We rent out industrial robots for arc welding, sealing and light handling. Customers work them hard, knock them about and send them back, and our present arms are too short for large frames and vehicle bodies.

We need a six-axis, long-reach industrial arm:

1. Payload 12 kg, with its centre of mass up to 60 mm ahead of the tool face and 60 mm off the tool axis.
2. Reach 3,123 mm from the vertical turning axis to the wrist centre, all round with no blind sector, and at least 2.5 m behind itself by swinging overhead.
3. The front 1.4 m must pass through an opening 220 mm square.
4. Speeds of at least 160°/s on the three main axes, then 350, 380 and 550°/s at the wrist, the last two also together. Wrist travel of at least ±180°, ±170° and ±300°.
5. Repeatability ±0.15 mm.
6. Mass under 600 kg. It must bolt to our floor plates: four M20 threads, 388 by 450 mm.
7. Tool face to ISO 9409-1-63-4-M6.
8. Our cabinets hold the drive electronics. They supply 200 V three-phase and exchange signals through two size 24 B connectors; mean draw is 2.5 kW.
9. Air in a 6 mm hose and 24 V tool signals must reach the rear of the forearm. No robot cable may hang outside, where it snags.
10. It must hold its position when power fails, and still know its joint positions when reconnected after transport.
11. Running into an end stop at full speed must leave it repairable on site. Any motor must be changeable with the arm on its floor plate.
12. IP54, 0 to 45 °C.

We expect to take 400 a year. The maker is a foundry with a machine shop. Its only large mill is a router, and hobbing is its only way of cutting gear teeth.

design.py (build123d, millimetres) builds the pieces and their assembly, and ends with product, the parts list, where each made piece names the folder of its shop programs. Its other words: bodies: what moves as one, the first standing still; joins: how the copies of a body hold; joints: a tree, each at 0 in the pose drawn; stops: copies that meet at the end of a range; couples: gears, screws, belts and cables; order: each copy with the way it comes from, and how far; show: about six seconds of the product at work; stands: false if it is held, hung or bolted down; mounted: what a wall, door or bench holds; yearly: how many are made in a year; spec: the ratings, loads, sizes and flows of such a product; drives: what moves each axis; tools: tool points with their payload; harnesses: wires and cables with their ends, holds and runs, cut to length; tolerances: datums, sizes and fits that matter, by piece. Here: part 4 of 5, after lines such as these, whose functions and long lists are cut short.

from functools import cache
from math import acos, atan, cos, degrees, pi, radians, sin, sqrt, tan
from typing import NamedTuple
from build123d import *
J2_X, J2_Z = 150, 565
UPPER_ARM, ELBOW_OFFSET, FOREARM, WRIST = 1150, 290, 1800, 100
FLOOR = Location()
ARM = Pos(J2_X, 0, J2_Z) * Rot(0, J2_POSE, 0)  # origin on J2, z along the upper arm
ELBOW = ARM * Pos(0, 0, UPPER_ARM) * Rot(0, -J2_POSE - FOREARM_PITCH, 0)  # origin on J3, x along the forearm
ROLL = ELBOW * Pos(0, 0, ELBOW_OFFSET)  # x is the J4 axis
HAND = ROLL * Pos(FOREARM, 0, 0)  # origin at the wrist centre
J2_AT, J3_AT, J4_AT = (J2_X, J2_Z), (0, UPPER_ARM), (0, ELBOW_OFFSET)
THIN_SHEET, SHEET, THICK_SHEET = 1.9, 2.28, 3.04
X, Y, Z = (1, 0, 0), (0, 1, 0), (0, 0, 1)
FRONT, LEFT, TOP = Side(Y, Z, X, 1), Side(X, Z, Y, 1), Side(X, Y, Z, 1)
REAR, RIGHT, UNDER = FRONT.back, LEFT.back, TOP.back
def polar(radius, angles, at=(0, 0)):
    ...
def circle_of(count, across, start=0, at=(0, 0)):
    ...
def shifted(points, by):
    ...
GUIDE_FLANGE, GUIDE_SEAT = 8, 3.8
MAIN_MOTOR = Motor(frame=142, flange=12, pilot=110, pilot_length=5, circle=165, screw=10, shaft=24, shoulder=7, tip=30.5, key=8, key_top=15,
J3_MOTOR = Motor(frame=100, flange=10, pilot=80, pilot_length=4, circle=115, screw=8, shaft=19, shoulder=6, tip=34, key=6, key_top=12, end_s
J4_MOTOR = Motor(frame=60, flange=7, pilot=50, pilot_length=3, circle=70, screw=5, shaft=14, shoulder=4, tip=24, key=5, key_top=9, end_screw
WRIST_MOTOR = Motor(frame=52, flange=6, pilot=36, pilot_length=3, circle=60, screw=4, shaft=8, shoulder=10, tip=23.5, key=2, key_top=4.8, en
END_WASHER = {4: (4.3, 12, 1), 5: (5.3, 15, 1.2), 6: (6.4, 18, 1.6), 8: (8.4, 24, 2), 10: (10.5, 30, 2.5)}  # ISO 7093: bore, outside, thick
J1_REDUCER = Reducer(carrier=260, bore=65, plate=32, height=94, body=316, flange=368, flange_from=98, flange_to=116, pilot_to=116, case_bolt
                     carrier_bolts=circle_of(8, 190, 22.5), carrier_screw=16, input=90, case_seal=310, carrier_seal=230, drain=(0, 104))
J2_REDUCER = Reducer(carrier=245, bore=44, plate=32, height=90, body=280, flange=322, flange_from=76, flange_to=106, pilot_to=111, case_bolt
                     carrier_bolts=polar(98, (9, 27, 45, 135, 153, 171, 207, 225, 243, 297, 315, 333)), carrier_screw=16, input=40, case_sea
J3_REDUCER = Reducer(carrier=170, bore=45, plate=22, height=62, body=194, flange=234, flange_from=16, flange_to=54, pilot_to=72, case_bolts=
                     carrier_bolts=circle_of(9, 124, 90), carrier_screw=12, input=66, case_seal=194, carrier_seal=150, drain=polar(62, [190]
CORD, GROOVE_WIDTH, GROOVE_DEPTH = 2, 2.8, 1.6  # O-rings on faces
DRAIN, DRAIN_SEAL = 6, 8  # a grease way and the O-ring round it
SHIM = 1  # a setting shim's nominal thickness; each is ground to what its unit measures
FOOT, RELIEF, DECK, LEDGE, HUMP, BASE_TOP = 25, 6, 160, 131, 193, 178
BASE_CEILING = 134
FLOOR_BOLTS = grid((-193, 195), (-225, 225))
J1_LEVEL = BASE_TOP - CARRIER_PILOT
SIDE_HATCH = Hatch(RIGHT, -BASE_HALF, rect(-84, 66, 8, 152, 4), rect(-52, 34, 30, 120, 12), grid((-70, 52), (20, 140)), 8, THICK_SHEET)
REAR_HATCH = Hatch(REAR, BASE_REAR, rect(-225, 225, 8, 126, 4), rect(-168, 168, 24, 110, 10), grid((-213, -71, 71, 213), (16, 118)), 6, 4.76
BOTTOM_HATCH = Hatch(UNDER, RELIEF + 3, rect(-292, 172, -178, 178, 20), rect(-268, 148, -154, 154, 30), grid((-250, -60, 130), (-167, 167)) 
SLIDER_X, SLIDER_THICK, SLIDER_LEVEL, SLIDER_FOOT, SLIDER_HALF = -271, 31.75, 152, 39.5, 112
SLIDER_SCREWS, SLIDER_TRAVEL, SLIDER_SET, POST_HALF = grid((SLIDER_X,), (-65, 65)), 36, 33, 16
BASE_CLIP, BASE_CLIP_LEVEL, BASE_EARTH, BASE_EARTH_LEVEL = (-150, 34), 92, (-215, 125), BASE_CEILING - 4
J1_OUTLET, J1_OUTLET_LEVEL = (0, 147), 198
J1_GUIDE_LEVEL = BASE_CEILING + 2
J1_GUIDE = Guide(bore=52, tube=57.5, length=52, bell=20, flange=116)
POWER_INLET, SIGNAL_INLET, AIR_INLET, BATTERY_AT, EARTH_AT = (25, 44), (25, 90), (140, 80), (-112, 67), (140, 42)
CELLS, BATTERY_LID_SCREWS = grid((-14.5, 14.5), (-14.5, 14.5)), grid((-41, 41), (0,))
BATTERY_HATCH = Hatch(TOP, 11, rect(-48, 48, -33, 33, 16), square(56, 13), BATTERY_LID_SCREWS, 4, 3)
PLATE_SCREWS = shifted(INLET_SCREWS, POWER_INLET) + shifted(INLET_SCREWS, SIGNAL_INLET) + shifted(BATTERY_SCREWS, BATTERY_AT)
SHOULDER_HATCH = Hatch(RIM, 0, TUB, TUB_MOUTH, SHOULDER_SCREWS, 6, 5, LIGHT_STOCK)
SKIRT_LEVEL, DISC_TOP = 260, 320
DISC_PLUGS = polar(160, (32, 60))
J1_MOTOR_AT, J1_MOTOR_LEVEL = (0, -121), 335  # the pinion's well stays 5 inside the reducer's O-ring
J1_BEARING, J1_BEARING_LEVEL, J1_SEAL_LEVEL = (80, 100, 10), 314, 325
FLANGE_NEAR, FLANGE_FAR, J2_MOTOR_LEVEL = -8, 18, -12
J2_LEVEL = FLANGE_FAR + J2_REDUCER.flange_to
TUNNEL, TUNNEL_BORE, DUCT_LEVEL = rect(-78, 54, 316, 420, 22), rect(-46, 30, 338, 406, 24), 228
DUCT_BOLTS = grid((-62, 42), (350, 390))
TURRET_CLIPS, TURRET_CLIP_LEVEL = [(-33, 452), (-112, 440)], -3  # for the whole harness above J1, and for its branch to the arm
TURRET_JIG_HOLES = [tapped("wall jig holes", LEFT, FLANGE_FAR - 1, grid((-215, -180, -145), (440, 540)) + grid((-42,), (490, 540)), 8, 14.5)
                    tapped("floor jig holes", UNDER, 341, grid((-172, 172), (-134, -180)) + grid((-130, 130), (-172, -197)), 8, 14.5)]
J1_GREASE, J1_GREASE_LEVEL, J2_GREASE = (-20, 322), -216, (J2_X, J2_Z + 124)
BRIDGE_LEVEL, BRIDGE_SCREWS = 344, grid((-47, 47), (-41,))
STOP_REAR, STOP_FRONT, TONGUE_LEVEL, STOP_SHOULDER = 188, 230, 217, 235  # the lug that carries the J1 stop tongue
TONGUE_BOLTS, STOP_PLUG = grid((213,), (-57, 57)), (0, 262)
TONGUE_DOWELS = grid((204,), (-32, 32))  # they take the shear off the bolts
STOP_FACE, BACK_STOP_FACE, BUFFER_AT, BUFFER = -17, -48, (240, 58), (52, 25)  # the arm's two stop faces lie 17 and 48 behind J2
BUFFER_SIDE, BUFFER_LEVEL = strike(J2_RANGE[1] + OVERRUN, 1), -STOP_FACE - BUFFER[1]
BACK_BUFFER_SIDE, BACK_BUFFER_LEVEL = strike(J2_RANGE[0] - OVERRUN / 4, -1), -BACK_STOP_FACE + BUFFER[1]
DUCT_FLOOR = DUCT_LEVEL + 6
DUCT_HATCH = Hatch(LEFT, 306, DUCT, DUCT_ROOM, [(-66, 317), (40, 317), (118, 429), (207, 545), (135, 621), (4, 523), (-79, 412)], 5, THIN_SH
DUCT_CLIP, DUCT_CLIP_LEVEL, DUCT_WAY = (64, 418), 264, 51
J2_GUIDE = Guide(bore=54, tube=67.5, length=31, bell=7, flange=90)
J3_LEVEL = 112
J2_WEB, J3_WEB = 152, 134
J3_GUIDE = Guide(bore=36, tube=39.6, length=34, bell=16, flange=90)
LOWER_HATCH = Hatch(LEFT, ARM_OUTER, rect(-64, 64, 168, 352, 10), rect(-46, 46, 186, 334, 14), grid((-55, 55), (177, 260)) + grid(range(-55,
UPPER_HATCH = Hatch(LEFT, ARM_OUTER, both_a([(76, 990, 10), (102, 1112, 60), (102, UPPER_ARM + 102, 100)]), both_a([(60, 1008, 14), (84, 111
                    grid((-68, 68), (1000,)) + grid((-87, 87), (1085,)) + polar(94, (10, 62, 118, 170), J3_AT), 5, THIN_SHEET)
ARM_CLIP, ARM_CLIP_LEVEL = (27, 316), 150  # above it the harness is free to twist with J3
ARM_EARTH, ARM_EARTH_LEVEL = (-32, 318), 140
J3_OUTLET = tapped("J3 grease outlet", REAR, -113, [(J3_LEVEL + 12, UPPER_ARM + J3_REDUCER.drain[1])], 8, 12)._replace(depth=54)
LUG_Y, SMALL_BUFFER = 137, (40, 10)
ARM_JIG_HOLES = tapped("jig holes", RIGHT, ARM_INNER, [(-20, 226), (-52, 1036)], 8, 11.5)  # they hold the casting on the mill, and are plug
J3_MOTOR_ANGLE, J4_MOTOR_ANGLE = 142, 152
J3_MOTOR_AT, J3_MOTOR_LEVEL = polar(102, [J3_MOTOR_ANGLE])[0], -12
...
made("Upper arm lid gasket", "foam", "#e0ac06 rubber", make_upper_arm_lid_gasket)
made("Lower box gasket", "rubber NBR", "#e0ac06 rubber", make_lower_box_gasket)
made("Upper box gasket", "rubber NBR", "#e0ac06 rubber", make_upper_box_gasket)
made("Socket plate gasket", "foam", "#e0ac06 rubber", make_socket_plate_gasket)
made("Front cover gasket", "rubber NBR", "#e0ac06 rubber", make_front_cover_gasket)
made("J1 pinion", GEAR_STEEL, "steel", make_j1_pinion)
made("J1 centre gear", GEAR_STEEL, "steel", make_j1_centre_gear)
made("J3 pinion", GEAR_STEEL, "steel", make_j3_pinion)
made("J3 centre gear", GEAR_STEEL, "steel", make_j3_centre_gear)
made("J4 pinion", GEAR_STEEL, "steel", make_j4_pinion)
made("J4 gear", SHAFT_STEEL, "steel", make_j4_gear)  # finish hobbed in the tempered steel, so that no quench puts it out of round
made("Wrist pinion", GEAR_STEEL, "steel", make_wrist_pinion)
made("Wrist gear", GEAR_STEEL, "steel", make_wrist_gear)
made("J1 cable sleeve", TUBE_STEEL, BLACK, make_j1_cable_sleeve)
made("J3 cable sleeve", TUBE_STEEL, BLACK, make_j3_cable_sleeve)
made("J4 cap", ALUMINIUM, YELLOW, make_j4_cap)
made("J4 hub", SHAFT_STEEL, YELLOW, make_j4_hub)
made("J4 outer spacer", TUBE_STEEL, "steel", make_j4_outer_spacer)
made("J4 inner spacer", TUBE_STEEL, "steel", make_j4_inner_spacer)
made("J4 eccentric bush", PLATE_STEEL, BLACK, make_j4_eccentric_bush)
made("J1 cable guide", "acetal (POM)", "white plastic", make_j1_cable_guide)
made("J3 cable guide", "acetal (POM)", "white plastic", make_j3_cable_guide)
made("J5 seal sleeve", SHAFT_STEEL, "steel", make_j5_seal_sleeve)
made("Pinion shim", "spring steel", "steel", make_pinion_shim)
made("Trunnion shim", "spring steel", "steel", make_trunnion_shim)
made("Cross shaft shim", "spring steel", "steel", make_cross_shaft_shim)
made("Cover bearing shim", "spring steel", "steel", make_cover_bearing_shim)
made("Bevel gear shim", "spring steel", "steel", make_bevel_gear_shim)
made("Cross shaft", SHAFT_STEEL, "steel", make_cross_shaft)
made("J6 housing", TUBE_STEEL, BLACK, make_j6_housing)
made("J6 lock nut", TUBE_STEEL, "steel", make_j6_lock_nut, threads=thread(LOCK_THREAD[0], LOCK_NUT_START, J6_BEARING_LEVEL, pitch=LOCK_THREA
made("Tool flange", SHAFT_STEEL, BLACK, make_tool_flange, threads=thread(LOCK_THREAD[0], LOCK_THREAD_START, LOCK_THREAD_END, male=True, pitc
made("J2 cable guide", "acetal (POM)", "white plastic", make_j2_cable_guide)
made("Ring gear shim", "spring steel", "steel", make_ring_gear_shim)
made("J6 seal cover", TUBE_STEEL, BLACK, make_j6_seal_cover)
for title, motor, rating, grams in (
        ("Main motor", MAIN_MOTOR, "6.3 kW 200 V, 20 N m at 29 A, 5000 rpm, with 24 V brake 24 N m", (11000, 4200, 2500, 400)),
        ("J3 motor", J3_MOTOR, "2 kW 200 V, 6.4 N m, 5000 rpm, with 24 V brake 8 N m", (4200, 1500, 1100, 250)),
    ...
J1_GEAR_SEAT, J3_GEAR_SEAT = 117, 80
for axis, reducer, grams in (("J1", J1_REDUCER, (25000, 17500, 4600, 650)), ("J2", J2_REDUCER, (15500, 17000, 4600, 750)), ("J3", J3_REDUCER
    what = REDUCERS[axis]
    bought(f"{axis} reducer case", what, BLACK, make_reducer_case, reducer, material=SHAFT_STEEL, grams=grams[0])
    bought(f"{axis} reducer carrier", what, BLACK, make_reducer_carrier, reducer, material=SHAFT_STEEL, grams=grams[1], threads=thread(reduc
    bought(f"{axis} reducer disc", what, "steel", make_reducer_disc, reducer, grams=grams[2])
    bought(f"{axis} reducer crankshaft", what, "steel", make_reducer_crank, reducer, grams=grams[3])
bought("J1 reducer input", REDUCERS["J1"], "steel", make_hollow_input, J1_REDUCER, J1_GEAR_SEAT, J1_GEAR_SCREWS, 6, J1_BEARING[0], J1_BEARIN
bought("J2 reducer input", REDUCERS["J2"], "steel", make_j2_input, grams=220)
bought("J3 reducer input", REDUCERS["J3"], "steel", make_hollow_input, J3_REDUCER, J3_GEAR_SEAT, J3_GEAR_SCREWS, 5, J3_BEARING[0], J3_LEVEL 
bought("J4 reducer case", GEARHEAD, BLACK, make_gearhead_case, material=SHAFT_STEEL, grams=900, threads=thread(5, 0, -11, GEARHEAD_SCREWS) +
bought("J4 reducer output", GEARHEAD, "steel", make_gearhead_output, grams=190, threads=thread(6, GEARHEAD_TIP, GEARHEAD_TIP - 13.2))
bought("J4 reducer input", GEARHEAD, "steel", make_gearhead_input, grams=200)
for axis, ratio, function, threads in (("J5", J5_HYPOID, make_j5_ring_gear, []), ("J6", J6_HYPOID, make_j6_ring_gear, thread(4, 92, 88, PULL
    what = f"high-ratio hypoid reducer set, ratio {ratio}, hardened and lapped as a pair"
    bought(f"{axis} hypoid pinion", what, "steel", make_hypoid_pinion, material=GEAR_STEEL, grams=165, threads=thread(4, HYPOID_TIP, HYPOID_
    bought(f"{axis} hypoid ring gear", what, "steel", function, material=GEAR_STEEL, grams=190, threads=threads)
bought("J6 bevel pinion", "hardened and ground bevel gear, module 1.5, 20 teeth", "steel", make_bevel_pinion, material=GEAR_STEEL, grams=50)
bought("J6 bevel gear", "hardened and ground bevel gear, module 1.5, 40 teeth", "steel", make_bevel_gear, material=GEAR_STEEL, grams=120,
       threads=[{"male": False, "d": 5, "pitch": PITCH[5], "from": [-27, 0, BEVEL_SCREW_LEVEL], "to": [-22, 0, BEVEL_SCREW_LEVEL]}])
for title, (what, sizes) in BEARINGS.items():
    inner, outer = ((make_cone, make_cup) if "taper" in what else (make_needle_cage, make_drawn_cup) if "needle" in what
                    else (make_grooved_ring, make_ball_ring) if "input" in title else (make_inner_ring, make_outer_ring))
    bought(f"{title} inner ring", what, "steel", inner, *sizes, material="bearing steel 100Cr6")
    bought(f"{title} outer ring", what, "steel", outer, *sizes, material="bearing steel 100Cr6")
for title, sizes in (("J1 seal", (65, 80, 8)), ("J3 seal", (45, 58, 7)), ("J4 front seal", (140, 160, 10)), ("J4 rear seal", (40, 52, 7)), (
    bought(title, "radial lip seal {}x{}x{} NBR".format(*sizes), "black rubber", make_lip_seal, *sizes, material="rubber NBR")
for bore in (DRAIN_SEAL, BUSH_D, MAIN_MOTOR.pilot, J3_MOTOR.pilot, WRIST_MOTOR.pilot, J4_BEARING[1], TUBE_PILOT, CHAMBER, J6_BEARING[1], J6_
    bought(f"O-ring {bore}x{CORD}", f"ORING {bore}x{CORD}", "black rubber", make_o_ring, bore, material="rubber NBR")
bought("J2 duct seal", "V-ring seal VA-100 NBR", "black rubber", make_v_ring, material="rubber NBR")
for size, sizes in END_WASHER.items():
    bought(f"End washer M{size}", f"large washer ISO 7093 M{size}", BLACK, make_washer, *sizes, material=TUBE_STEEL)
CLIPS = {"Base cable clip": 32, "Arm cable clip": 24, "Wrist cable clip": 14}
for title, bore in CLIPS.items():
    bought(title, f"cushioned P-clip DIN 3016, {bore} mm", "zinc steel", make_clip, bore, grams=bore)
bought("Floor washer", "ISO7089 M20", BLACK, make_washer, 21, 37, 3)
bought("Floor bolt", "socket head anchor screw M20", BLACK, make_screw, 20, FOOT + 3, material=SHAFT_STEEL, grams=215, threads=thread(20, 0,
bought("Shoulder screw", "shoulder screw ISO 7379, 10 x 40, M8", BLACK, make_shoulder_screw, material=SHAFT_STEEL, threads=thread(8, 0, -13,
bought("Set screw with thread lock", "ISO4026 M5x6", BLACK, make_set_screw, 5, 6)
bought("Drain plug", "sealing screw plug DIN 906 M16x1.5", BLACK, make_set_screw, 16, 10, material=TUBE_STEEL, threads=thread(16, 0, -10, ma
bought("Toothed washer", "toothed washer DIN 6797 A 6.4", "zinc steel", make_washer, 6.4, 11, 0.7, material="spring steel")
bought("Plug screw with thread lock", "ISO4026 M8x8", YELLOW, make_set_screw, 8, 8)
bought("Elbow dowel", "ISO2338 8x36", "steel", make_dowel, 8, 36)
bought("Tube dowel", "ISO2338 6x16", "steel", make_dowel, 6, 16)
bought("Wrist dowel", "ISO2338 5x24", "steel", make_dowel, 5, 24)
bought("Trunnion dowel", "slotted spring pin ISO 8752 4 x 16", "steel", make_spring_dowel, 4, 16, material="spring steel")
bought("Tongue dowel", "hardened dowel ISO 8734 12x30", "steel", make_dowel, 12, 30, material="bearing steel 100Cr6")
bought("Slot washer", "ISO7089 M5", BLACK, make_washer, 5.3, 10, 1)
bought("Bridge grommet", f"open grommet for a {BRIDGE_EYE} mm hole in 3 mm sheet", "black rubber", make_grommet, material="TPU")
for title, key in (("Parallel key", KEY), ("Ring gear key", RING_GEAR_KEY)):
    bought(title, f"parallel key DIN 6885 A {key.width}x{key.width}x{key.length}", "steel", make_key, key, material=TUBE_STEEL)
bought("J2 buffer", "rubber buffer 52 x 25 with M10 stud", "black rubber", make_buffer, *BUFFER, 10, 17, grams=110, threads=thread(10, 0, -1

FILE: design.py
bought("J3 buffer", "rubber buffer 40 x 10 with M8 stud", "black rubber", make_buffer, *SMALL_BUFFER, 8, 10, grams=40, threads=thread(8, 0, -10, male=True))
bought("Sight glass", "oil sight glass M16x1.5", BLACK, make_sight_glass, grams=14, threads=thread(16, 0, -9, male=True, pitch=1.5))
bought("Sight glass window", "oil sight glass M16x1.5", "#e8d8c8 plastic", make_sight_glass_window, grams=1)
bought("Inlet", "heavy-duty modular bulkhead connector, size 24 B, 250 V, crimp contacts of 40 A and 10 A", "grey paint", make_inlet, material="aluminium A380", grams=320)
bought("Battery box", "panel battery holder for four C cells, 6 V", "black plastic", make_battery_box, material="PA6-GF30", grams=130, threads=thread(4, BATTERY_HATCH.level, 2, BATTERY_LID_SCREWS))
bought("Battery lid", "lid with contacts for a panel battery holder", "black plastic", make_battery_lid, material="PA6-GF30", grams=28)
bought("Cell", "alkaline cell LR14 1.5 V", "dark grey paint", make_cell, grams=68)
bought("Air union", "bulkhead union for 6 mm hose, M14x1", "brass", make_air_union, material="brass C360", threads=thread(14, 0, -14, male=True, pitch=1))
bought("Air elbow", "push-in stem elbow for 6 mm hose", "black plastic", make_air_elbow, material="PBT-GF30")
bought("Union nut", "lock nut M14x1", "brass", make_lock_nut, 14, material="brass C360", threads=thread(14, 0, 4, pitch=1))
bought("Tool socket", "round panel socket, 12 pins, 24 V 2 A, M25x1.5", "zinc steel", make_tool_socket, grams=45, threads=thread(25, 0, -16, male=True, pitch=1.5))
bought("Socket nut", "lock nut M25x1.5", "zinc steel", make_lock_nut, 25, material="brass C360", threads=thread(25, 0, 4, pitch=1.5))
bought("Socket cap", "push-on dust cap for a round socket", "#efe2a0 plastic", make_socket_cap, material="LDPE")

# ---------------------------------------------------------------- places, bodies and order of assembly

PLACES, BODIES, JOINS, ORDER, HOLDS, EARTHS = {}, {"base": []}, [], [], {}, {}
BENCHES = [ORDER]


def point(place, at=(0, 0, 0)):
    return [round(v, 4) for v in (place * Pos(*at)).position]


def way(place, along=Z):
    return [round(v, 7) for v in (place * Pos(*along)).position - place.position]


def copy(piece, body, place):
    PLACES.setdefault(piece, []).append(place)
    name = f"{piece}-{len(PLACES[piece])}"
    BODIES.setdefault(body, []).append(name)
    return name


def step(names, direction, travel):
    BENCHES[-1].append({"put": names, "from": direction, "travel": travel} if BENCHES[-1] else {"put": names})


def put(piece, body, place, come=Z, travel=60, press=None):
    """Adds one copy, which comes from `come` in its own frame and may be pressed into another."""
    name = copy(piece, body, place)
    step([name], way(place, come), travel)
    if press:
        JOINS.append([name, press, "press"])
    return name


class Group:
    """Steps that are done on a bench of their own; the result then comes from `direction`."""

    def __init__(self, name, direction, travel):
        self.name, self.direction, self.travel = name, direction, travel

    def __enter__(self):
        BENCHES.append([])

    def __exit__(self, *_):
        steps = BENCHES.pop()
        BENCHES[-1].append({"group": self.name, "steps": steps})
        step(["@" + self.name], self.direction, self.travel)


def screws(size, length, body, frame, side, level, points=((0, 0),), button=False, lock=None):
    piece = f"{'Button' if button else 'Cap'} screw M{size}x{length}" + (" with thread lock" if lock or lock is None and length <= 2 * size else "")
    bought(piece, f"{'ISO7380' if button else 'ISO4762'} M{size}x{length}", BLACK, make_screw, size, length, button)
    names = [copy(piece, body, frame * side.on(level, p)) for p in points]
    step(names, way(frame, side.normal), length + 6)
    return names


def tub_screws(size, length, level, points):
    """Screws in the turret's floor come in through its mouth."""
    names = screws(size, length, "turret", FLOOR, TOP, level, points)
    BENCHES[-1][-1] = {"put": names, "path": [[0, 0, 260], [0, -300, 0]]}
    return names


def pocket_screws(size, length, side, level, points):
    """The tube's bolts are laid in from the side, a pocket at a time."""
    count = len(points) // 4
    for row in (points[k:k + count] for k in range(0, len(points), count)):
        names = screws(size, length, "forearm", ROLL, side, level, row)
        back = side.normal * (length + 0.5)
        BENCHES[-1][-1] = {"put": names, "path": [way(ROLL, back), way(ROLL, (side.at(0, row[0]) + side.at(0, row[-1])) / 2)]}


def plugs(holes, body, frame):
    step([copy("Plug screw with thread lock", body, frame * holes.side.on(holes.level, p)) for p in holes.points], way(frame, holes.side.normal), 14)


def close(lid, hatch, body, frame, length, come=None, travel=40, button=False):
    put(f"{lid} gasket", body, frame, come or hatch.side.normal, travel)
    name = put(lid, body, frame, come or hatch.side.normal, travel)
    screws(hatch.size, length, body, frame, hatch.side, hatch.top(), hatch.points, button, lock=True)
    return name


def bearing(title, shaft_body, housing_body, place, come=Z, travel=60):
    rings = copy(f"{title} inner ring", shaft_body, place), copy(f"{title} outer ring", housing_body, place)
    step(list(rings), way(place, come), travel)
    return rings


def seat(rings, shaft, housing):
    JOINS.extend([[rings[0], shaft, "press"], [rings[1], housing, "press"]])  # most are transition fits, and shoulders hold the rings


def input_bearing(axis, housing_body, place):
    """The inner ring turns under the gears' load, so it is pressed on the reducer's input; the outer ring stands still under it, and slides into its casting."""
    inner, _ = bearing(f"{axis} input bearing", f"{axis} centre gear", housing_body, place)
    JOINS.append([inner, f"{axis} reducer input-1", "press"])


def o_ring(bore, body, place, level, out):
    put(f"O-ring {bore}x{CORD}", body, place * Pos(0, 0, level - out * (GROOVE_DEPTH - CORD / 2)), (0, 0, out))


def end_screw(size, body, place, level, button=False):
    put(f"End washer M{size}", body, place * Pos(0, 0, level))
    screws(size, 2 * size, body, place, TOP, level + END_WASHER[size][2], button=button)


def earth_point(name, length, body, frame, side, level, at, out):
    """A lug on a toothed washer, on bare metal."""
    place = frame * side.on(level, at)
    put("Toothed washer", body, place, travel=20)
    screw, = screws(6, length, body, place, TOP, 1.5, lock=False)
    EARTHS[name] = {"on": screw, "by": "ring M6", "at": point(place, (0, 0, 0.7)), "out": way(frame, out), "row": way(place)}


MOTORS = {}


def servo(title, motor, axis, body, place, rotor_place, come=Z):
    names = [copy(f"{title} stator", body, place), copy(f"{title} rotor", f"{axis} rotor", rotor_place), copy(f"{title} brake", body, place), copy(f"{title} encoder", body, place)]
    step(names, way(place, come), 60)
    if motor is not J4_MOTOR:
        o_ring(motor.pilot, body, place, 0, 1)
    MOTORS[axis] = motor, place, names


def cycloidal(axis, reducer, case_body, case_place, carrier_body, carrier_place):
    names = [copy(f"{axis} reducer case", case_body, case_place), copy(f"{axis} reducer carrier", carrier_body, carrier_place)]
    names += [copy(f"{axis} reducer disc", carrier_body, carrier_place * Pos(0, 0, reducer.plate + k * disc_thickness(reducer))) for k in range(2)]
    names += [copy(f"{axis} reducer crankshaft", carrier_body, carrier_place * Pos(*p)) for p in circle_of(3, crank_circle(reducer))]
    step(names, way(case_place, DOWN), 80)
    o_ring(reducer.case_seal, case_body, case_place, reducer.flange_to, 1)
    o_ring(reducer.carrier_seal, carrier_body, carrier_place, 0, -1)
    o_ring(DRAIN_SEAL, carrier_body, carrier_place * Pos(*reducer.drain), 0, -1)


def meshing(wheel, pinion, angle):
    """The way a pinion's first tooth points when it lies at `angle` from the wheel's first tooth."""
    return polar(1, [angle + 180 + (180 + angle * wheel.teeth) / pinion.teeth])[0]


def clip(hold, piece, body, frame, side, level, at, toward):
    place = frame * side.on(level, at, toward)
    name = put(piece, body, place, travel=25)
    screw, = screws(6, 12, body, place, TOP, CLIP_BAND)
    HOLDS[hold] = {"by": name, "at": point(place, clip_centre(CLIPS[piece])), "along": way(place, X), "after": screw}


def cable_guide(axis, guide, body, place):
    put(f"{axis} cable guide", body, place, travel=70)
    screws(4, 10, body, place, TOP, GUIDE_SEAT, guide.screws, lock=True)


def tie_bracket(hold, body, place, bundle, height):
    name = put("Cable bracket", body, place)
    screws(5, 10, body, place, TOP, THIN_SHEET, BRACKET_HOLES)
    HOLDS[hold] = {"tie": name, "at": point(place, (-bundle / 2 - 1.5, 0, height)), "along": way(place)}


DOWN, BACK, NEAR = (0, 0, -1), (-1, 0, 0), (0, -1, 0)
AHEAD, BEHIND = way(ROLL, X), way(ROLL, BACK)

# Base and J1; the base stands on a raised, open assembly stand until the bottom plate is on
put("Base", "base", FLOOR)
put("Drain plug", "base", LEFT.on(J1_OUTLET_LEVEL, J1_OUTLET))
put("Stop slider", "stop slider", Pos(0, SLIDER_SET, 0))
step([copy("Shoulder screw", "base", TOP.on(SLIDER_LEVEL, p)) for p in SLIDER_SCREWS], Z, 40)
with Group("turret unit", Z, 120):
    put("Turret", "turret", FLOOR)
    for holes in TURRET_JIG_HOLES:
        plugs(holes, "turret", FLOOR)
    put("J1 seal", "turret", UNDER.on(J1_SEAL_LEVEL + 8), travel=90, press="Turret-1")
    with Group("J1 reducer unit", DOWN, 110):
        cycloidal("J1", J1_REDUCER, "turret", TOP.on(J1_LEVEL), "base", TOP.on(J1_LEVEL))
        with Group("J1 input unit", Z, 60):
            put("J1 reducer input", "J1 centre gear", TOP.on(J1_LEVEL))
            put("J1 centre gear", "J1 centre gear", TOP.on(J1_LEVEL + J1_GEAR_SEAT))
            screws(6, 16, "J1 centre gear", FLOOR, TOP, J1_LEVEL + J1_GEAR_SEAT + J1_GEAR.cuts[0].level, J1_GEAR_SCREWS, lock=True)
            input_bearing("J1", "turret", TOP.on(J1_BEARING_LEVEL))
        put("J1 cable sleeve", "base", TOP.on(J1_LEVEL), travel=180, press="J1 reducer carrier-1")
    screws(12, 35, "turret", FLOOR, UNDER, J1_LEVEL + J1_REDUCER.flange_from, J1_REDUCER.case_bolts)
    for at in TONGUE_DOWELS:
        put("Tongue dowel", "turret", UNDER.on(TONGUE_LEVEL + 16, at), press="Turret-1")
    put("Stop tongue", "turret", FLOOR, DOWN)
    screws(12, 35, "turret", FLOOR, TOP, STOP_SHOULDER, TONGUE_BOLTS)
screws(16, 65, "base", FLOOR, UNDER, BASE_CEILING + 2, J1_REDUCER.carrier_bolts)
cable_guide("J1", J1_GUIDE, "base", UNDER.on(J1_GUIDE_LEVEL))
earth_point("frame earth", 12, "base", FLOOR, UNDER, BASE_EARTH_LEVEL, BASE_EARTH, NEAR)
screws(10, 12, "turret", FLOOR, FRONT, STOP_FRONT - 2, [STOP_PLUG])
screws(8, 10, "turret", FLOOR, TOP, DISC_TOP, DISC_PLUGS)
put("J2 buffer", "turret", BUFFER_SIDE.on(BUFFER_LEVEL, BUFFER_AT))
put("J2 buffer", "turret", BACK_BUFFER_SIDE.on(BACK_BUFFER_LEVEL, BUFFER_AT))
with Group("bridge unit", Z, 20):
    put("Cable bridge", "turret", FLOOR)
    put("Bridge grommet", "turret", TOP.on(BRIDGE_LEVEL), travel=15, press="Cable bridge-1")
ORDER[-1] = {"put": ["@bridge unit"], "path": [[0, 0, 14], [0, -90, 0], [0, 0, 100], [0, -200, 0]]}
tub_screws(5, 10, BRIDGE_LEVEL + THICK_SHEET, BRIDGE_SCREWS)

# J2 and the upper arm
with Group("J2 reducer unit", Y, 260):
    cycloidal("J2", J2_REDUCER, "turret", RIGHT.on(J2_LEVEL, J2_AT), "upper arm", ARM * RIGHT.on(J2_LEVEL))
screws(12, 55, "turret", FLOOR, LEFT, J2_LEVEL - J2_REDUCER.flange_from, shifted(J2_REDUCER.case_bolts, J2_AT))
with Group("J2 motor unit", NEAR, 300):
    shaft = LEFT.on(J2_MOTOR_LEVEL, J2_AT, (0, -1))
    servo("Main motor", MAIN_MOTOR, "J2", "turret", shaft, shaft)
    put("J2 reducer input", "J2 rotor", shaft)
    end_screw(MAIN_MOTOR.end_screw, "J2 rotor", shaft, MAIN_MOTOR.tip + 0.5)
screws(10, 25, "turret", FLOOR, RIGHT, J2_MOTOR_LEVEL - MAIN_MOTOR.flange, MAIN_MOTOR.bolts(J2_AT))
screws(10, 12, "turret", FLOOR, RIGHT, J1_GREASE_LEVEL, [J1_GREASE])
screws(8, 10, "turret", FLOOR, RIGHT, FLANGE_NEAR - 4, [J2_GREASE])
put("Upper arm", "upper arm", ARM, Y, 220)
plugs(ARM_JIG_HOLES, "upper arm", ARM)

screws(16, 55, "upper arm", ARM, LEFT, J2_WEB, J2_REDUCER.carrier_bolts)
screws(8, 10, "upper arm", ARM, LEFT, J2_WEB, [J2_REDUCER.drain])
plugs(J3_OUTLET, "upper arm", ARM)
earth_point("arm earth", 12, "upper arm", ARM, LEFT, ARM_EARTH_LEVEL, ARM_EARTH, Z)
put("J2 duct seal", "upper arm", ARM * LEFT.on(DUCT_LEVEL), press="Upper arm-1")
put("Cable duct", "turret", FLOOR, Y)
screws(6, 16, "turret", FLOOR, LEFT, DUCT_FLOOR, DUCT_BOLTS)
cable_guide("J2", J2_GUIDE, "turret", LEFT.on(DUCT_FLOOR, J2_AT))

# J3 and the elbow
with Group("elbow unit", NEAR, 150):
    put("Elbow casing", "elbow", ELBOW)
    put("J3 seal", "elbow", ELBOW * LEFT.on(J3_SEAL_LEVEL), travel=90, press="Elbow casing-1")
    with Group("J3 reducer unit", Y, 130):
        case, carrier = ELBOW * RIGHT.on(J3_LEVEL), ARM * RIGHT.on(J3_LEVEL, J3_AT)
        cycloidal("J3", J3_REDUCER, "elbow", case, "upper arm", carrier)
        with Group("J3 input unit", NEAR, 60):
            put("J3 reducer input", "J3 centre gear", case)
            put("J3 centre gear", "J3 centre gear", case * TOP.on(J3_GEAR_SEAT))
            screws(5, 14, "J3 centre gear", case, TOP, J3_GEAR_SEAT + J3_GEAR.cuts[0].level, J3_GEAR_SCREWS, lock=True)
            input_bearing("J3", "elbow", ELBOW * RIGHT.on(J3_BEARING_LEVEL + J3_BEARING[2]))
        put("J3 cable sleeve", "upper arm", carrier, travel=140, press="J3 reducer carrier-1")
    screws(8, 55, "elbow", ELBOW, LEFT, J3_LEVEL - J3_REDUCER.flange_from, J3_REDUCER.case_bolts)
    tie_bracket("elbow", "elbow", ELBOW * RIGHT.on(J3_WALL, ELBOW_BRACKET), CLIPS["Arm cable clip"], 68)
    with Group("J3 motor unit", NEAR, 280):
        shaft = ELBOW * LEFT.on(J3_MOTOR_LEVEL, J3_MOTOR_AT, meshing(J3_GEAR, J3_PINION, J3_MOTOR_ANGLE))
        servo("J3 motor", J3_MOTOR, "J3", "elbow", ELBOW * LEFT.on(J3_MOTOR_LEVEL, J3_MOTOR_AT), shaft)
        put("J3 pinion", "J3 rotor", shaft)
        end_screw(J3_MOTOR.end_screw, "J3 rotor", shaft, J3_MOTOR.tip + 0.5)
    screws(8, 25, "elbow", ELBOW, RIGHT, J3_MOTOR_LEVEL - J3_MOTOR.flange, J3_MOTOR.bolts(J3_MOTOR_AT))
    screws(6, 8, "elbow", ELBOW, TOP, ELBOW_TOP, ELBOW_PLUGS)
    for side in LUG_SIDES:
        put("J3 buffer", "elbow", ELBOW * side.on(LUG_LEVEL), travel=20)
screws(12, 40, "upper arm", ARM, LEFT, J3_WEB, shifted(J3_REDUCER.carrier_bolts, J3_AT))
cable_guide("J3", J3_GUIDE, "upper arm", ARM * LEFT.on(J3_WEB, J3_AT))

# J4, the forearm and the wrist are built, wired and tested on a bench, and go on as one
ROLL_AXIS, TOOL_AXIS, BEND_AXIS = ROLL * FRONT.on(0), HAND * FRONT.on(0), HAND * RIGHT.on(0)
with Group("forearm unit", AHEAD, 240):
    with Group("J4 unit", AHEAD, 240):
        put("J4 housing", "elbow", ROLL)
        screws(8, 10, "elbow", ROLL, FRONT, J4_FLANGE, J4_OIL_PORTS.points)
        seat(bearing("J4 bearing", "forearm", "elbow", ROLL * FRONT.on(J4_REAR_BEARING), travel=140), "J4 hub-1", "J4 housing-1")
        put("J4 outer spacer", "elbow", ROLL_AXIS, travel=120)
        put("J4 inner spacer", "forearm", ROLL_AXIS, travel=120)
        seat(bearing("J4 bearing", "forearm", "elbow", ROLL * FRONT.on(J4_FRONT_BEARING)), "J4 hub-1", "J4 housing-1")
        o_ring(J4_BEARING[1], "elbow", ROLL_AXIS, J4_HOUSING_END, 1)
        put("J4 cap", "elbow", ROLL_AXIS)
        screws(6, 35, "elbow", ROLL, FRONT, J4_CAP_END, CAP_SCREWS)
        put("J4 front seal", "elbow", ROLL * REAR.on(J4_CAP_END - 1), DOWN, press="J4 cap-1")
        put("J4 hub", "forearm", ROLL_AXIS, travel=220)
        put("J4 gear", "forearm", ROLL_AXIS, DOWN, 80)
        screws(6, 40, "forearm", ROLL, REAR, J4_GEAR.profile[0][1], HUB_SCREWS, lock=True)
        with Group("J4 plate unit", BEHIND, 70):  # the flange sealant on its oil side is not drawn
            put("J4 plate", "elbow", ROLL)
            put("J4 rear seal", "elbow", ROLL * FRONT.on(PLATE_REAR + 1), DOWN, press="J4 plate-1")
        for at in J4_DOWELS:
            put("Elbow dowel", "elbow", ROLL * FRONT.on(PLATE_REAR - 11, at), DOWN, press="J4 plate-1")
        screws(6, 16, "elbow", ROLL, REAR, PLATE_SCREW_SEAT, GEAR_CASE_SCREWS, lock=True)
        o_ring(BUSH_D, "elbow", ROLL * FRONT.on(PLATE_REAR, BUSH_AT), 0, -1)
        with Group("J4 motor unit", BEHIND, 60):
            bush, shaft = ROLL * FRONT.on(PLATE_REAR, J4_MOTOR_AT), ROLL * FRONT.on(PLATE_REAR, J4_MOTOR_AT, meshing(J4_GEAR, J4_PINION, J4_MOTOR_ANGLE))
            case = bush * TOP.on(-BUSH_FLANGE)
            step([copy("J4 reducer case", "elbow", case), copy("J4 reducer output", "J4 pinion", shaft), copy("J4 reducer input", "J4 rotor", case)], BEHIND, 60)
            flange = case * TOP.on(-GEARHEAD_LENGTH)
            servo("J4 motor", J4_MOTOR, "J4", "elbow", flange, flange, DOWN)
            screws(5, 16, "elbow", flange, UNDER, -J4_MOTOR.flange, J4_MOTOR.bolts())
            put(f"O-ring {GEARHEAD_PILOT}x{CORD}", "elbow", case * TOP.on(GROOVE_DEPTH - CORD / 2))
            put("J4 eccentric bush", "elbow", bush)
            screws(5, 12, "elbow", bush, TOP, -J4_BUSH_CUTS[-1].depth, GEARHEAD_SCREWS, lock=True)
            put("J4 pinion", "J4 pinion", shaft, press="J4 reducer output-1")
            end_screw(6, "J4 pinion", shaft, GEARHEAD_TIP + 0.5, button=True)
        step([copy("Slot washer", "elbow", case * UNDER.on(0, p)) for p in BUSH_SCREWS], BEHIND, 20)
        screws(5, 16, "elbow", case, UNDER, -1, BUSH_SCREWS, lock=True)
        tie_bracket("roll", "elbow", ROLL * REAR.on(PLATE_REAR, J4_BRACKET), CLIPS["Wrist cable clip"], 60)
    put("Tube dowel", "forearm", ROLL * FRONT.on(TUBE_ROOT - 8, ROOT_DOWEL), press="J4 hub-1")
    o_ring(TUBE_PILOT, "forearm", ROLL_AXIS, TUBE_ROOT + GROOVE_DEPTH, 1)
    put("Forearm tube", "forearm", ROLL, X)
    pocket_screws(8, 30, FRONT, ROOT_FLANGE, ROOT_BOLTS)
    o_ring(TUBE_PILOT, "forearm", ROLL_AXIS, TUBE_END, 1)
    with Group("front housing unit", AHEAD, 60):
        put("Front housing", "forearm", HAND)
        put("Tube dowel", "forearm", HAND * REAR.on(NECK_START + 8, END_DOWEL), press="Front housing-1")
    pocket_screws(8, 30, REAR, END_FLANGE, END_BOLTS)
    screws(6, 8, "forearm", HAND, TOP, NECK_PAD, NECK_PLUGS)
    screws(6, 8, "forearm", HAND, UNDER, LEAK_PORT_LEVEL, [LEAK_PORT], button=True)

    # The wrist
    with Group("wrist unit", AHEAD, 150):
        put("Wrist body", "forearm", HAND)
        JOINS.append([bearing("Nose bearing", "J5 pinion", "forearm", HAND * REAR.on(NOSE_BEARING_LEVEL, PINION_AXES[0]), travel=130)[1], "Wrist body-1", "press"])
        put("J5 seal", "forearm", HAND * RIGHT.on(SEAL_FACE), DOWN, press="Wrist body-1")
        seat(bearing("J5 bearing", "head", "forearm", HAND * RIGHT.on(J5_BEARING_LEVEL)), "Wrist head-1", "Wrist body-1")
        put("Clamp ring", "forearm", HAND * RIGHT.on(J5_BEARING_END))
        screws(3, 8, "forearm", HAND, RIGHT, J5_BEARING_END - CLAMP_SEAT, CLAMP_SCREWS, button=True, lock=True)
        with Group("head unit", Y, 110):
            put("Wrist head", "head", HAND)
            put("J5 seal sleeve", "head", HAND * RIGHT.on(HEAD_SIDE), press="Wrist head-1")
            put("J6 rear seal", "head", HAND * FRONT.on(-22), travel=90, press="Wrist head-1")
            with Group("cross shaft unit", NEAR, 60):
                put("Cross shaft", "cross shaft", BEND_AXIS)
                seat(bearing("Cross shaft bearing", "cross shaft", "head", HAND * RIGHT.on(CROSS_BEARING_LEVEL), DOWN), "Cross shaft-1", "Wrist head-1")
                put("Cross shaft shim", "cross shaft", HAND * RIGHT.on(CROSS_BEARING_LEVEL + SHIM), DOWN)
                for side in (FRONT, REAR):
                    put("Parallel key", "cross shaft", BEND_AXIS * side.on(side.out * PINION_KEYS[0], (0, PINION_KEYS[1])), travel=20, press="Cross shaft-1")
                put("J6 bevel pinion", "cross shaft", BEND_AXIS, DOWN, press="Cross shaft-1")
                put("End washer M5", "cross shaft", BEND_AXIS * UNDER.on(BEVEL_TOE))
                screws(4, 8, "cross shaft", BEND_AXIS, UNDER, BEVEL_TOE - END_WASHER[5][2], button=True)
        put("Trunnion shim", "head", HAND * RIGHT.on(J5_BEARING_END))
        put("J5 hypoid ring gear", "head", BEND_AXIS)
        for at in TRUNNION_DOWELS:
            put("Trunnion dowel", "head", BEND_AXIS * UNDER.on(J5_GEAR_BACK, at), DOWN, press="Wrist head-1")
        screws(3, 14, "head", BEND_AXIS, TOP, J5_GEAR_BACK, TRUNNION_SCREWS, lock=True)
        for axis, at in zip(("J5", "J6"), PINION_AXES):
            put("Pinion shim", "forearm", HAND * REAR.on(CARTRIDGE_END, at), travel=100)
            with Group(f"{axis} cartridge", BEHIND, 150):
                shaft = put(f"{axis} hypoid pinion", f"{axis} pinion", HAND * REAR.on(0, at))
                for place in (REAR.on(FRONT_CUP, at), FRONT.on(REAR_CUP, at)):  # the cups are a sliding fit, so that the ring nut can set them
                    inner_ring, _ = bearing("Pinion bearing", f"{axis} pinion", "forearm", HAND * place, DOWN, 80)
                    JOINS.append([inner_ring, shaft, "press"])
            nut = put("Pinion ring nut", "forearm", HAND * REAR.on(REAR_CUP, at))
            JOINS.append([nut, "Wrist body-1", "glue"])  # turned in to the bearings' drag torque, and held there by thread lock
        for axis, at in zip(("J5", "J6"), PINION_AXES):
            put("Wrist gear", f"{axis} pinion", HAND * REAR.on(WRIST_GEAR_LEVEL, at))
            end_screw(4, f"{axis} pinion", HAND * REAR.on(WRIST_GEAR_LEVEL, at), WRIST_GEAR.end, button=True)
        put("Ring gear shim", "cross shaft", BEND_AXIS * TOP.on(J6_GEAR_HUB - SHIM))
        put("Ring gear key", "cross shaft", BEND_AXIS * FRONT.on(RING_KEY[0], (0, RING_KEY[1])), travel=8, press="Cross shaft-1")
        put("J6 hypoid ring gear", "cross shaft", BEND_AXIS, press="Cross shaft-1")  # an anvil in the head's open J6 bore backs the shaft
        seat(bearing("Cover bearing", "cross shaft", "forearm", HAND * RIGHT.on(COVER_SEAT + 2)), "Cross shaft-1", "Wrist cover-1")
        put("Cover bearing shim", "forearm", HAND * RIGHT.on(COVER_SEAT - 3))  # it takes up the cross shaft's end play
        o_ring(CHAMBER, "forearm", BEND_AXIS, -COVER_SEAT, 1)
        put("Wrist cover", "forearm", HAND, NEAR)
        screws(4, 10, "forearm", HAND, RIGHT, COVER_FACE + 3, WRIST_COVER_SCREWS)
        screws(5, 16, "forearm", HAND, RIGHT, COVER_FACE, WRIST_COVER_BOLTS, button=True)
        screws(6, 8, "forearm", HAND, RIGHT, COVER_FACE, [OIL_PLUG], button=True)
        step([copy(piece, "forearm", HAND * RIGHT.on(COVER_FACE, SIGHT_GLASS)) for piece in ("Sight glass", "Sight glass window")], NEAR, 30)
        with Group("flange unit", AHEAD, 90):
            put("J6 housing", "head", TOOL_AXIS)
            seat(bearing("J6 bearing", "flange", "head", HAND * FRONT.on(J6_BEARING_LEVEL), DOWN), "Tool flange-1", "J6 housing-1")
            o_ring(J6_BEARING[1], "head", TOOL_AXIS, HEAD_FACE, -1)
            o_ring(J6_BORE, "head", TOOL_AXIS, J6_JOINT, 1)
            put("J6 seal cover", "head", TOOL_AXIS)
            screws(3, 8, "head", TOOL_AXIS, TOP, J6_COVER_FACE, J6_COVER_SCREWS, lock=True)
            screws(6, 8, "head", TOOL_AXIS, LEFT, J6_PLUG_LEVEL, [J6_PLUG], button=True)
            put("J6 front seal", "head", HAND * REAR.on(J6_HOUSING_END - 1), DOWN, press="J6 seal cover-1")
            put("Tool flange", "flange", TOOL_AXIS, travel=130)
            put("J6 lock nut", "flange", TOOL_AXIS, DOWN, 90)  # with thread lock
            put("Bevel gear shim", "flange", HAND * FRONT.on(BEVEL_HUB_END), DOWN, 70)
            put("Parallel key", "flange", TOOL_AXIS * FRONT.on(BEVEL_KEY_FLOOR, (0, BEVEL_KEY_LEVEL)), travel=20, press="Tool flange-1")
            put("J6 bevel gear", "flange", TOOL_AXIS, DOWN, 70, press="Tool flange-1")
            put("Set screw with thread lock", "flange", TOOL_AXIS * REAR.on(-27, (0, BEVEL_SCREW_LEVEL)), travel=20)
        screws(4, 12, "head", HAND, FRONT, HEAD_FACE + 5, J6_SCREWS)
        for at in WRIST_DOWELS:
            put("Wrist dowel", "forearm", HAND * REAR.on(WRIST_ROOT + 7, at), press="Wrist body-1")
        put("Motor plate", "forearm", HAND, BACK)  # the flange sealant on its two faces is not drawn
        for axis, at in zip(("J5", "J6"), WRIST_MOTORS):
            with Group(f"{axis} motor unit", BEHIND, 50):
                shaft = HAND * FRONT.on(HOUSING_END, at, meshing(WRIST_GEAR, WRIST_PINION, 0))
                servo("Wrist motor", WRIST_MOTOR, axis, "forearm", HAND * FRONT.on(HOUSING_END, at), shaft)
                put("Wrist pinion", f"{axis} rotor", shaft)
                end_screw(WRIST_MOTOR.end_screw, f"{axis} rotor", shaft, WRIST_PINION.end, button=True)
            screws(4, 12, "forearm", HAND, REAR, HOUSING_END - WRIST_MOTOR.flange, WRIST_MOTOR.bolts(at))
    screws(8, 40, "forearm", HAND, FRONT, WRIST_FLANGE, FAR_BOLTS)
    *_, LAST_BEFORE_WRIST_HARNESS = screws(6, 35, "forearm", HAND, REAR, HOUSING_FLANGE, NEAR_BOLTS)
    clip("wrist", "Wrist cable clip", "forearm", HAND, RIGHT, FRONT_CLIP_LEVEL, FRONT_CLIP, (-1, 0))
screws(8, 50, "elbow", ROLL, FRONT, J4_FLANGE, J4_BOLTS)

# Connector plates; the arm harness is laid after them and its clips are closed, then the J1 motor goes in and the covers close
put("Connector plate gasket", "base", FLOOR, BACK)
with Group("connector unit", BACK, 80):
    put("Connector plate", "base", FLOOR)
    for at in (POWER_INLET, SIGNAL_INLET):
        put("Inlet", "base", REAR.on(REAR_HATCH.top(), at))
    holder = REAR.on(REAR_HATCH.top(), BATTERY_AT)
    put("Battery box", "base", holder)
    screws(4, 8, "base", FLOOR, REAR, REAR_HATCH.top(4), PLATE_SCREWS)
    step([copy("Cell", "base", holder * TOP.on(-38, p)) for p in CELLS], BACK, 70)
    put("Battery lid gasket", "base", holder)
    put("Battery lid", "base", holder)
    screws(4, 10, "base", holder, TOP, BATTERY_HATCH.top(), BATTERY_LID_SCREWS)
    put("Air union", "base", REAR.on(REAR_HATCH.top(), AIR_INLET))
    put("Union nut", "base", FRONT.on(REAR_HATCH.seat, AIR_INLET))
    earth_point("earth", 8, "base", FLOOR, FRONT, REAR_HATCH.seat, EARTH_AT, NEAR)
screws(6, 12, "base", FLOOR, REAR, REAR_HATCH.top(), REAR_HATCH.points)
put("Socket plate gasket", "elbow", ELBOW, X)
with Group("socket unit", AHEAD, 40):
    put("Socket plate", "elbow", ELBOW)
    put("Tool socket", "elbow", ELBOW * FRONT.on(SOCKET_HATCH.top(), TOOL_SOCKET))
    put("Socket nut", "elbow", ELBOW * REAR.on(SOCKET_HATCH.seat, TOOL_SOCKET))
    put("Socket cap", "elbow", ELBOW * FRONT.on(SOCKET_HATCH.top(), TOOL_SOCKET), press="Tool socket-1")
    put("Air union", "elbow", ELBOW * FRONT.on(SOCKET_HATCH.top(), AIR_OUTLET))
    put("Union nut", "elbow", ELBOW * REAR.on(SOCKET_HATCH.seat, AIR_OUTLET))
    put("Air elbow", "elbow", PLACES["Air union"][-1], DOWN, press="Air union-2")  # the union's collet grips its stem
*_, LAST_BEFORE_HARNESS = screws(6, 12, "elbow", ELBOW, FRONT, SOCKET_HATCH.top(), SOCKET_HATCH.points)
screws(8, 10, "elbow", ELBOW, FRONT, SOCKET_HATCH.level, [J3_GREASE])
clip("base", "Base cable clip", "base", FLOOR, UNDER, BASE_CLIP_LEVEL, BASE_CLIP, (-1, 0))
clip("turret", "Base cable clip", "turret", FLOOR, RIGHT, TURRET_CLIP_LEVEL, TURRET_CLIPS[0], (0, 1))
clip("tunnel", "Arm cable clip", "turret", FLOOR, RIGHT, TURRET_CLIP_LEVEL, TURRET_CLIPS[1], (0, 1))
clip("duct", "Arm cable clip", "turret", FLOOR, LEFT, DUCT_CLIP_LEVEL, DUCT_CLIP, polar(1, [DUCT_WAY])[0])
clip("arm foot", "Arm cable clip", "upper arm", ARM, LEFT, ARM_CLIP_LEVEL, ARM_CLIP, (0, 1))
with Group("J1 motor unit", Z, 420):
    shaft = UNDER.on(J1_MOTOR_LEVEL, J1_MOTOR_AT, meshing(J1_GEAR, J1_PINION, 270))
    servo("Main motor", MAIN_MOTOR, "J1", "turret", UNDER.on(J1_MOTOR_LEVEL, J1_MOTOR_AT, (-1, 0)), shaft)
    put("J1 pinion", "J1 rotor", shaft)
    end_screw(MAIN_MOTOR.end_screw, "J1 rotor", shaft, MAIN_MOTOR.tip + 0.5)
*_, J1_MOTOR_FIXED = tub_screws(10, 25, J1_MOTOR_LEVEL + MAIN_MOTOR.flange, MAIN_MOTOR.bolts(J1_MOTOR_AT))
close("Bottom plate", BOTTOM_HATCH, "base", FLOOR, 10, button=True)
close("Side plate", SIDE_HATCH, "base", FLOOR, 16)
close("Shoulder cover", SHOULDER_HATCH, "turret", FLOOR, 16, NEAR, 320)
close("Duct lid", DUCT_HATCH, "turret", FLOOR, 10, button=True)
close("Lower arm lid", LOWER_HATCH, "upper arm", ARM, 10, button=True)
close("Upper arm lid", UPPER_HATCH, "upper arm", ARM, 10, button=True)
close("Lower box", LOWER_BOX_HATCH, "elbow", ELBOW, 16, NEAR, 280)
close("Upper box", UPPER_BOX_HATCH, "elbow", ELBOW, 16, travel=160)
close("Front cover", FRONT_HATCH, "forearm", HAND, 12)
step([copy("Floor washer", "base", TOP.on(FOOT, p)) for p in FLOOR_BOLTS], Z, 200)
ANCHORS = [copy("Floor bolt", "base", TOP.on(FOOT + 3, p)) for p in FLOOR_BOLTS]
step(ANCHORS, Z, 200)

# ---------------------------------------------------------------- harness
# The amplifiers, the brake outputs and the two-channel stop circuit, which cuts the drives and drops the brakes, are in the cabinet.
# Power inlet:  200 V three-phase from one amplifier an axis, with earth: J1 24 A, J2 29 A, J3 9 A, J4 2.6 A, J5 and J6 1.5 A
#               (three times that for seconds); 24 V from one brake output an axis, 0.3 to 1.2 A.
# Signal inlet: 5 V 0.3 A on two thicker cores and a serial pair for each encoder, in a screened cable of its own; 24 V 1 A,
#               five inputs and five outputs for the tool socket.
# Screens:      each encoder cable's drain wire runs from pin 7 of its encoder, the motor's frame, through a way of its own in the wrist's
#               plug pair, to a pin of its own in the signal inlet, beside its data pair; the cabinet's cable takes it on to the earth bar.
# Battery box:  6 V, which keeps the encoders' turn counts; two splices in the base feed the six encoder cables, whether or not the cabinet is plugged in.
# Air:          one 6 mm hose from the base's union to the elbow's.
# Earth:        each motor, the connector plate, the base and the upper arm have a conductor of their own.
# The wrist harness parts from the arm harness at two plug pairs behind the upper box.

FEEDS = {"J1": (10, 24, 0.5, 1.2), "J2": (10, 29, 0.5, 1.2), "J3": (2.5, 9, 0.5, 0.8), "J4": (0.5, 2.6, 0.25, 0.4), "J5": (0.5, 1.5, 0.25, 0.3), "J6": (0.5, 1.5, 0.25, 0.3)}  # mm2 and A: motor, brake
M23_PINS = (1, 2, 6, 3, 4, 5)  # U, V, W, earth, brake + and - in an M23 power socket, 5 + PE
SUPPLY_CORE, SIGNAL_CORE = 0.5, 0.22  # mm2 in an encoder cable

TOOL_CORES = [("tool 24V", "brown", 1), ("tool 0V", "blue", 1)] + [(f"tool {kind} {k % 5 + 1}", colour, 0.1) for k, (kind, colour) in enumerate(
    zip(["in"] * 5 + ["out"] * 5, ("white", "green", "pink", "yellow", "black", "grey", "red", "violet", "grey-pink", "red-blue")))]


def end(piece, by, at, out, number=1, **more):
    place = PLACES[piece][number - 1]
    return {"on": f"{piece}-{number}", "by": by, "at": point(place, at), "out": way(place, out), **more}


def encoder_cable(cores, start, start_pin, finish, finish_pin):
    return {"kind": f"7x{SIGNAL_CORE} screened robot cable", "d": 5.4, "from": start, "to": finish,
            "cores": [[net, str(start_pin + k), str(finish_pin + k), f"{colour} {area} mm2", load] for k, (net, colour, area, load) in enumerate(cores, 1)]}


ENDS = {
    "power": end("Inlet", "heavy-duty 50", (0, 0, -22), DOWN, drawn="Inlet-1", amps=40, mm2=10, keyed="coding pins"),
    "signal": end("Inlet", "heavy-duty 50", (0, 0, -22), DOWN, 2, drawn="Inlet-2", amps=10, keyed="coding pins"),
    "battery": end("Battery box", "lead", (0, 0, -46), DOWN),
    "6V splice": {"by": "splice", "at": [-250, -40, 74], "along": Y},
    "0V splice": {"by": "splice", "at": [-250, -80, 70], "along": Y},
    "jacket ends": {"by": "strip", "at": [-240, 20, 88], "along": X},
    **EARTHS,
    "air in": end("Air union", "fitting", (0, 0, -14), DOWN),
    "air out": end("Air elbow", "fitting", AIR_ELBOW_MOUTH, BACK),
    "tool": end("Tool socket", "M23 12", (0, 0, -16), DOWN, drawn="Tool socket-1", fitted_in_place=True),  # its crimp contacts go in after threading
}
WRIST_ENDS, WRIST_WIRES, WRIST_CABLES = {}, [], []
for job, plug, at in (("wrist power", "Mini-Fit 2x6", (-42, -16, -62)), ("wrist signal", "Micro-Fit 2x7", (-42, 0, -62))):
    ENDS[job] = {"body": "elbow", "by": plug, "at": point(ROLL, at), "out": way(ROLL, DOWN), "row": AHEAD, "mates": f"Wrist harness.{job}"}
    WRIST_ENDS[job] = {**ENDS[job], "out": way(ROLL), "mates": f"Arm harness.{job}", "after": LAST_BEFORE_HARNESS}
WIRES = [["PE", "power.37", "earth.1", "6 mm2 flex green-yellow"], ["PE", "power.38", "frame earth.1", "10 mm2 flex green-yellow"], ["PE", "power.39", "arm earth.1", "2.5 mm2 flex green-yellow"],
         ["battery 6V", "battery.1", "6V splice.1", "0.25 mm2 flex red", 0.06], ["battery 0V", "battery.2", "0V splice.1", "0.25 mm2 flex black", 0.06]]
CABLES = [{"kind": "PU hose 6x4", "d": 6, "from": "air in", "to": "air out"},
          {"kind": "12x0.14 robot cable", "from": "signal", "to": "tool", "cores": [[net, str(37 + k), str(1 + k), colour, amps] for k, (net, colour, amps) in enumerate(TOOL_CORES)]}]
for n, (axis, (size, amps, brake_size, brake_amps)) in enumerate(FEEDS.items()):
    motor, place, names = MOTORS[axis]
    *mouths, out = sockets(motor)
    ends = WRIST_ENDS if motor is WRIST_MOTOR else ENDS
    kinds = (("M40 6" if motor is MAIN_MOTOR else "M23 6", names[0]), ("M12 8", names[3])) if motor.frame >= 100 else (("Mini-Fit 2x3", names[3]), ("Micro-Fit 2x4", names[3]))
    for job, (plug, on), mouth in zip(("motor", "encoder"), kinds, mouths):
        ends[f"{axis} {job}"] = {"on": on, "by": plug, "at": point(place, mouth), "out": way(place, out), "row": way(place, Z if out == X else X), "keyed": "axis label and lead length"}
        if motor is MAIN_MOTOR:  # angled plugs
            ends[f"{axis} {job}"].update(exit=Y, row=list(Vector(Y).cross(Vector(way(place, out)))), after=J1_MOTOR_FIXED)
    ends[f"{axis} motor"]["fitted_in_place"] = motor.frame >= 100  # their shells are too wide for the sleeves
    leads = [(f"{axis} {phase}", f"{size} mm2 flex 600 V {colour}", amps) for phase, colour in zip("UVW", ("red", "white", "black"))] + [("PE", f"{size} mm2 flex 600 V green-yellow", 0)]
    leads += [(f"{axis} brake {pole}", f"{brake_size} mm2 flex {colour}", brake_amps) for pole, colour in (("+", "brown"), ("-", "blue"))]
    cores = [(f"{axis} 5V", "red", SUPPLY_CORE, 0.3), (f"{axis} 0V", "black", SUPPLY_CORE, 0.3), (f"{axis} data +", "green", SIGNAL_CORE, 0.02), (f"{axis} data -", "yellow", SIGNAL_CORE, 0.02),
             ("battery 6V", "pink", SIGNAL_CORE, 0.01), ("battery 0V", "grey", SIGNAL_CORE, 0.01), (f"{axis} screen", "white", SIGNAL_CORE, 0)]
    power, signal, pin, signal_pin = f"{axis} motor", f"{axis} encoder", 0, 0
    if motor is WRIST_MOTOR:
        pin, signal_pin = len(WRIST_WIRES), len(cores) * len(WRIST_CABLES)
        WRIST_WIRES += [[net, f"wrist power.{pin + k}", f"{power}.{k}", wire, load] for k, (net, wire, load) in enumerate(leads, 1)]
        WRIST_CABLES.append(encoder_cable(cores, "wrist signal", signal_pin, signal, 0))
        power, signal = "wrist power", "wrist signal"
    contacts = M23_PINS if motor is J3_MOTOR else range(pin + 1, pin + 7)
    WIRES += [[net, f"power.{6 * n + k}", f"{power}.{contact}", wire, load] for k, (contact, (net, wire, load)) in enumerate(zip(contacts, leads), 1)]
    sources = [f"signal.{5 * n + k}" for k in range(1, 5)] + ["6V splice.1", "0V splice.1", f"signal.{5 * n + 5}"]
    WIRES += [[net, source, f"jacket ends.{len(cores) * n + k}", f"{area} mm2 flex {colour}", load] for k, (source, (net, colour, area, load)) in enumerate(zip(sources, cores), 1)]
    CABLES.append(encoder_cable(cores, "jacket ends", len(cores) * n, signal, signal_pin))


def tied(*run):
    return {"via": list(run), "cover": "ties"}


def braided(*run):
    return {"via": list(run), "cover": "braid"}


def sleeved(*run):
    return {"via": list(run), "cover": "grey sleeve"}


def via(frame, *points):
    return [point(frame, p) for p in points]


WRIST_HOLDS = {hold: HOLDS.pop(hold) for hold in ("roll", "wrist")}
HOLDS["neck"] = {"at": point(ROLL, (4, -62, -165)), "along": way(ROLL)}
RUNS = [
    tied("power", 162, "base"), ["signal", 62, "jacket ends", 100, "base"], ["battery", 50, "0V splice", 42, "6V splice", 75, "jacket ends"], ["air in", 225, "base"],
    ["earth", 190, [-285, 108, 36], [-245, 62, 36], "power"], ["frame earth", 205, [-212, 75, 105], [-228, 45, 52], "power"],
    # Through J1 the wires, none over 6.1 across, lie loose and greased in a wide sleeve, so that each twists by itself over the whole metre between two cushioned clips
    sleeved("base", 1010, [-85, -35, 62], [-35, -125, 50], [60, -150, 46], [140, -100, 44], [150, 0, 44], [90, 50, 50], [22, 22, 88], [0, 0, 160], [0, 0, 330], "turret"),
    tied("turret", 290, [-25, -26, 525], [-85, -22, 540], [-125, -22, 495], "J1 motor"),
    ["turret", 235, [-20, -26, 530], [-75, -40, 558], "J1 encoder"],
    tied("turret", 285, [28, -28, 500], [70, -26, 470], [120, -28, 446], "J2 motor"),
    ["turret", 450, [30, -40, 505], [85, -52, 415], [195, -105, 440], [190, -165, 470], "J2 encoder"],
    braided("turret", 175, [-16, -21, 495], [-45, -20, 506], [-76, -18, 488], "tunnel"),
    braided("tunnel", 445, [-76, -24, 394], [-48, -16, 378], [-32, 22, 376], [-28, 150, 370], [-20, 230, 366], [10, 274, 395], "duct"),
    sleeved("duct", 560, [105, 288, 512], [J2_X, 228, J2_Z], *via(ARM, (0, 168, 65), (0, 166, 180)), "arm foot"),
    ["arm foot", 120, *via(ARM, (-10, 166, 358), (-28, 156, 368)), "arm earth"],
    braided("arm foot", 1076, *via(ARM, (0, 170, 650), (0, 178, 1000), (0, 180, 1095), (0, 165, 1138), (0, 110, UPPER_ARM), (0, 10, UPPER_ARM)), "elbow"),
    tied("elbow", 165, *via(ELBOW, (40, -118, 0), (84, -120, 30)), "J3 motor"),
    ["elbow", 215, *via(ELBOW, (22, -140, -5), (58, -190, 22)), "J3 encoder"],
    ["elbow", 225, *via(ELBOW, (32, -125, -12), (66, -110, 12), (66, -55, 38)), "tool"],
    ["elbow", 250, *via(ELBOW, (30, -120, -16), (70, -135, -16), (100, -70, 2)), "air out"],
    tied("elbow", 170, *via(ELBOW, (18, -112, 35), (12, -76, 90)), "neck"),
    tied("neck", 370, *via(ROLL, (-5, -62, -95), (-50, -66, -30), (-150, -72, -20), (-180, -68, 12)), "J4 motor"),
    ["neck", 390, *via(ROLL, (-5, -56, -95), (-50, -54, -38), (-150, -52, -42), (-192, -56, -10)), "J4 encoder"],
    tied("neck", 125, "wrist power"), ["neck", 135, "wrist signal"],
]
WRIST_RUNS = [
    tied("wrist power", 95, "roll"), ["wrist signal", 90, "roll"],
    braided("roll", 1445, *via(ROLL, (80, 0, 0), (280, 0, 0), (700, 0, -10), (1200, 0, 0)), "wrist"),
    *[["wrist", length, f"{axis} {job}"] for axis, length in (("J5", 145), ("J6", 140)) for job in ("motor", "encoder")],
]
HARNESSES = [{"name": "Wrist harness", "after": LAST_BEFORE_WRIST_HARNESS, "ends": WRIST_ENDS, "holds": WRIST_HOLDS, "runs": WRIST_RUNS, "wires": WRIST_WIRES, "cables": WRIST_CABLES},
             {"name": "Arm harness", "after": LAST_BEFORE_HARNESS, "ends": ENDS, "holds": HOLDS, "runs": RUNS, "wires": WIRES, "cables": CABLES}]


def copies(piece):
    function, sizes = SHAPES[piece]
    shape = function(*sizes)
    return [place * shape for place in PLACES[piece]]


if __name__ == "__main__":
    assembly = Compound(children=[
        *copies("Base"),  # Base
        *copies("Drain plug"),  # Drain plug
        *copies("Stop slider"),  # Stop slider
        *copies("Shoulder screw"),  # Shoulder screw
        *copies("Turret"),  # Turret
        *copies("Plug screw with thread lock"),  # Plug screw with thread lock
        *copies("J1 seal"),  # J1 seal
        *copies("J1 input bearing inner ring"),  # J1 input bearing inner ring
        *copies("J1 input bearing outer ring"),  # J1 input bearing outer ring
        *copies("J1 reducer input"),  # J1 reducer input
        *copies("J1 reducer case"),  # J1 reducer case
        *copies("J1 reducer carrier"),  # J1 reducer carrier
        *copies("J1 reducer disc"),  # J1 reducer disc
        *copies("J1 reducer crankshaft"),  # J1 reducer crankshaft
        *copies("O-ring 310x2"),  # O-ring 310x2
        *copies("O-ring 230x2"),  # O-ring 230x2
        *copies("O-ring 8x2"),  # O-ring 8x2
        *copies("J1 centre gear"),  # J1 centre gear
        *copies("Cap screw M6x16 with thread lock"),  # Cap screw M6x16 with thread lock
        *copies("J1 cable sleeve"),  # J1 cable sleeve
        *copies("Cap screw M12x35"),  # Cap screw M12x35
        *copies("Tongue dowel"),  # Tongue dowel
        *copies("Stop tongue"),  # Stop tongue
        *copies("Cap screw M16x65"),  # Cap screw M16x65
        *copies("J1 cable guide"),  # J1 cable guide
        *copies("Cap screw M4x10 with thread lock"),  # Cap screw M4x10 with thread lock
        *copies("Toothed washer"),  # Toothed washer
        *copies("Cap screw M6x12"),  # Cap screw M6x12
        *copies("Cap screw M10x12 with thread lock"),  # Cap screw M10x12 with thread lock
        *copies("Cap screw M8x10 with thread lock"),  # Cap screw M8x10 with thread lock
        *copies("J2 buffer"),  # J2 buffer
        *copies("Cable bridge"),  # Cable bridge
        *copies("Bridge grommet"),  # Bridge grommet
        *copies("Cap screw M5x10 with thread lock"),  # Cap screw M5x10 with thread lock
        *copies("J2 reducer case"),  # J2 reducer case
        *copies("J2 reducer carrier"),  # J2 reducer carrier
        *copies("J2 reducer disc"),  # J2 reducer disc
        *copies("J2 reducer crankshaft"),  # J2 reducer crankshaft
        *copies("O-ring 280x2"),  # O-ring 280x2
        *copies("O-ring 226x2"),  # O-ring 226x2
        *copies("Cap screw M12x55"),  # Cap screw M12x55
        *copies("Main motor stator"),  # Main motor stator
        *copies("Main motor rotor"),  # Main motor rotor
        *copies("Main motor brake"),  # Main motor brake
        *copies("Main motor encoder"),  # Main motor encoder
        *copies("O-ring 110x2"),  # O-ring 110x2
        *copies("J2 reducer input"),  # J2 reducer input
        *copies("End washer M10"),  # End washer M10
        *copies("Cap screw M10x20 with thread lock"),  # Cap screw M10x20 with thread lock
        *copies("Cap screw M10x25"),  # Cap screw M10x25
        *copies("Upper arm"),  # Upper arm
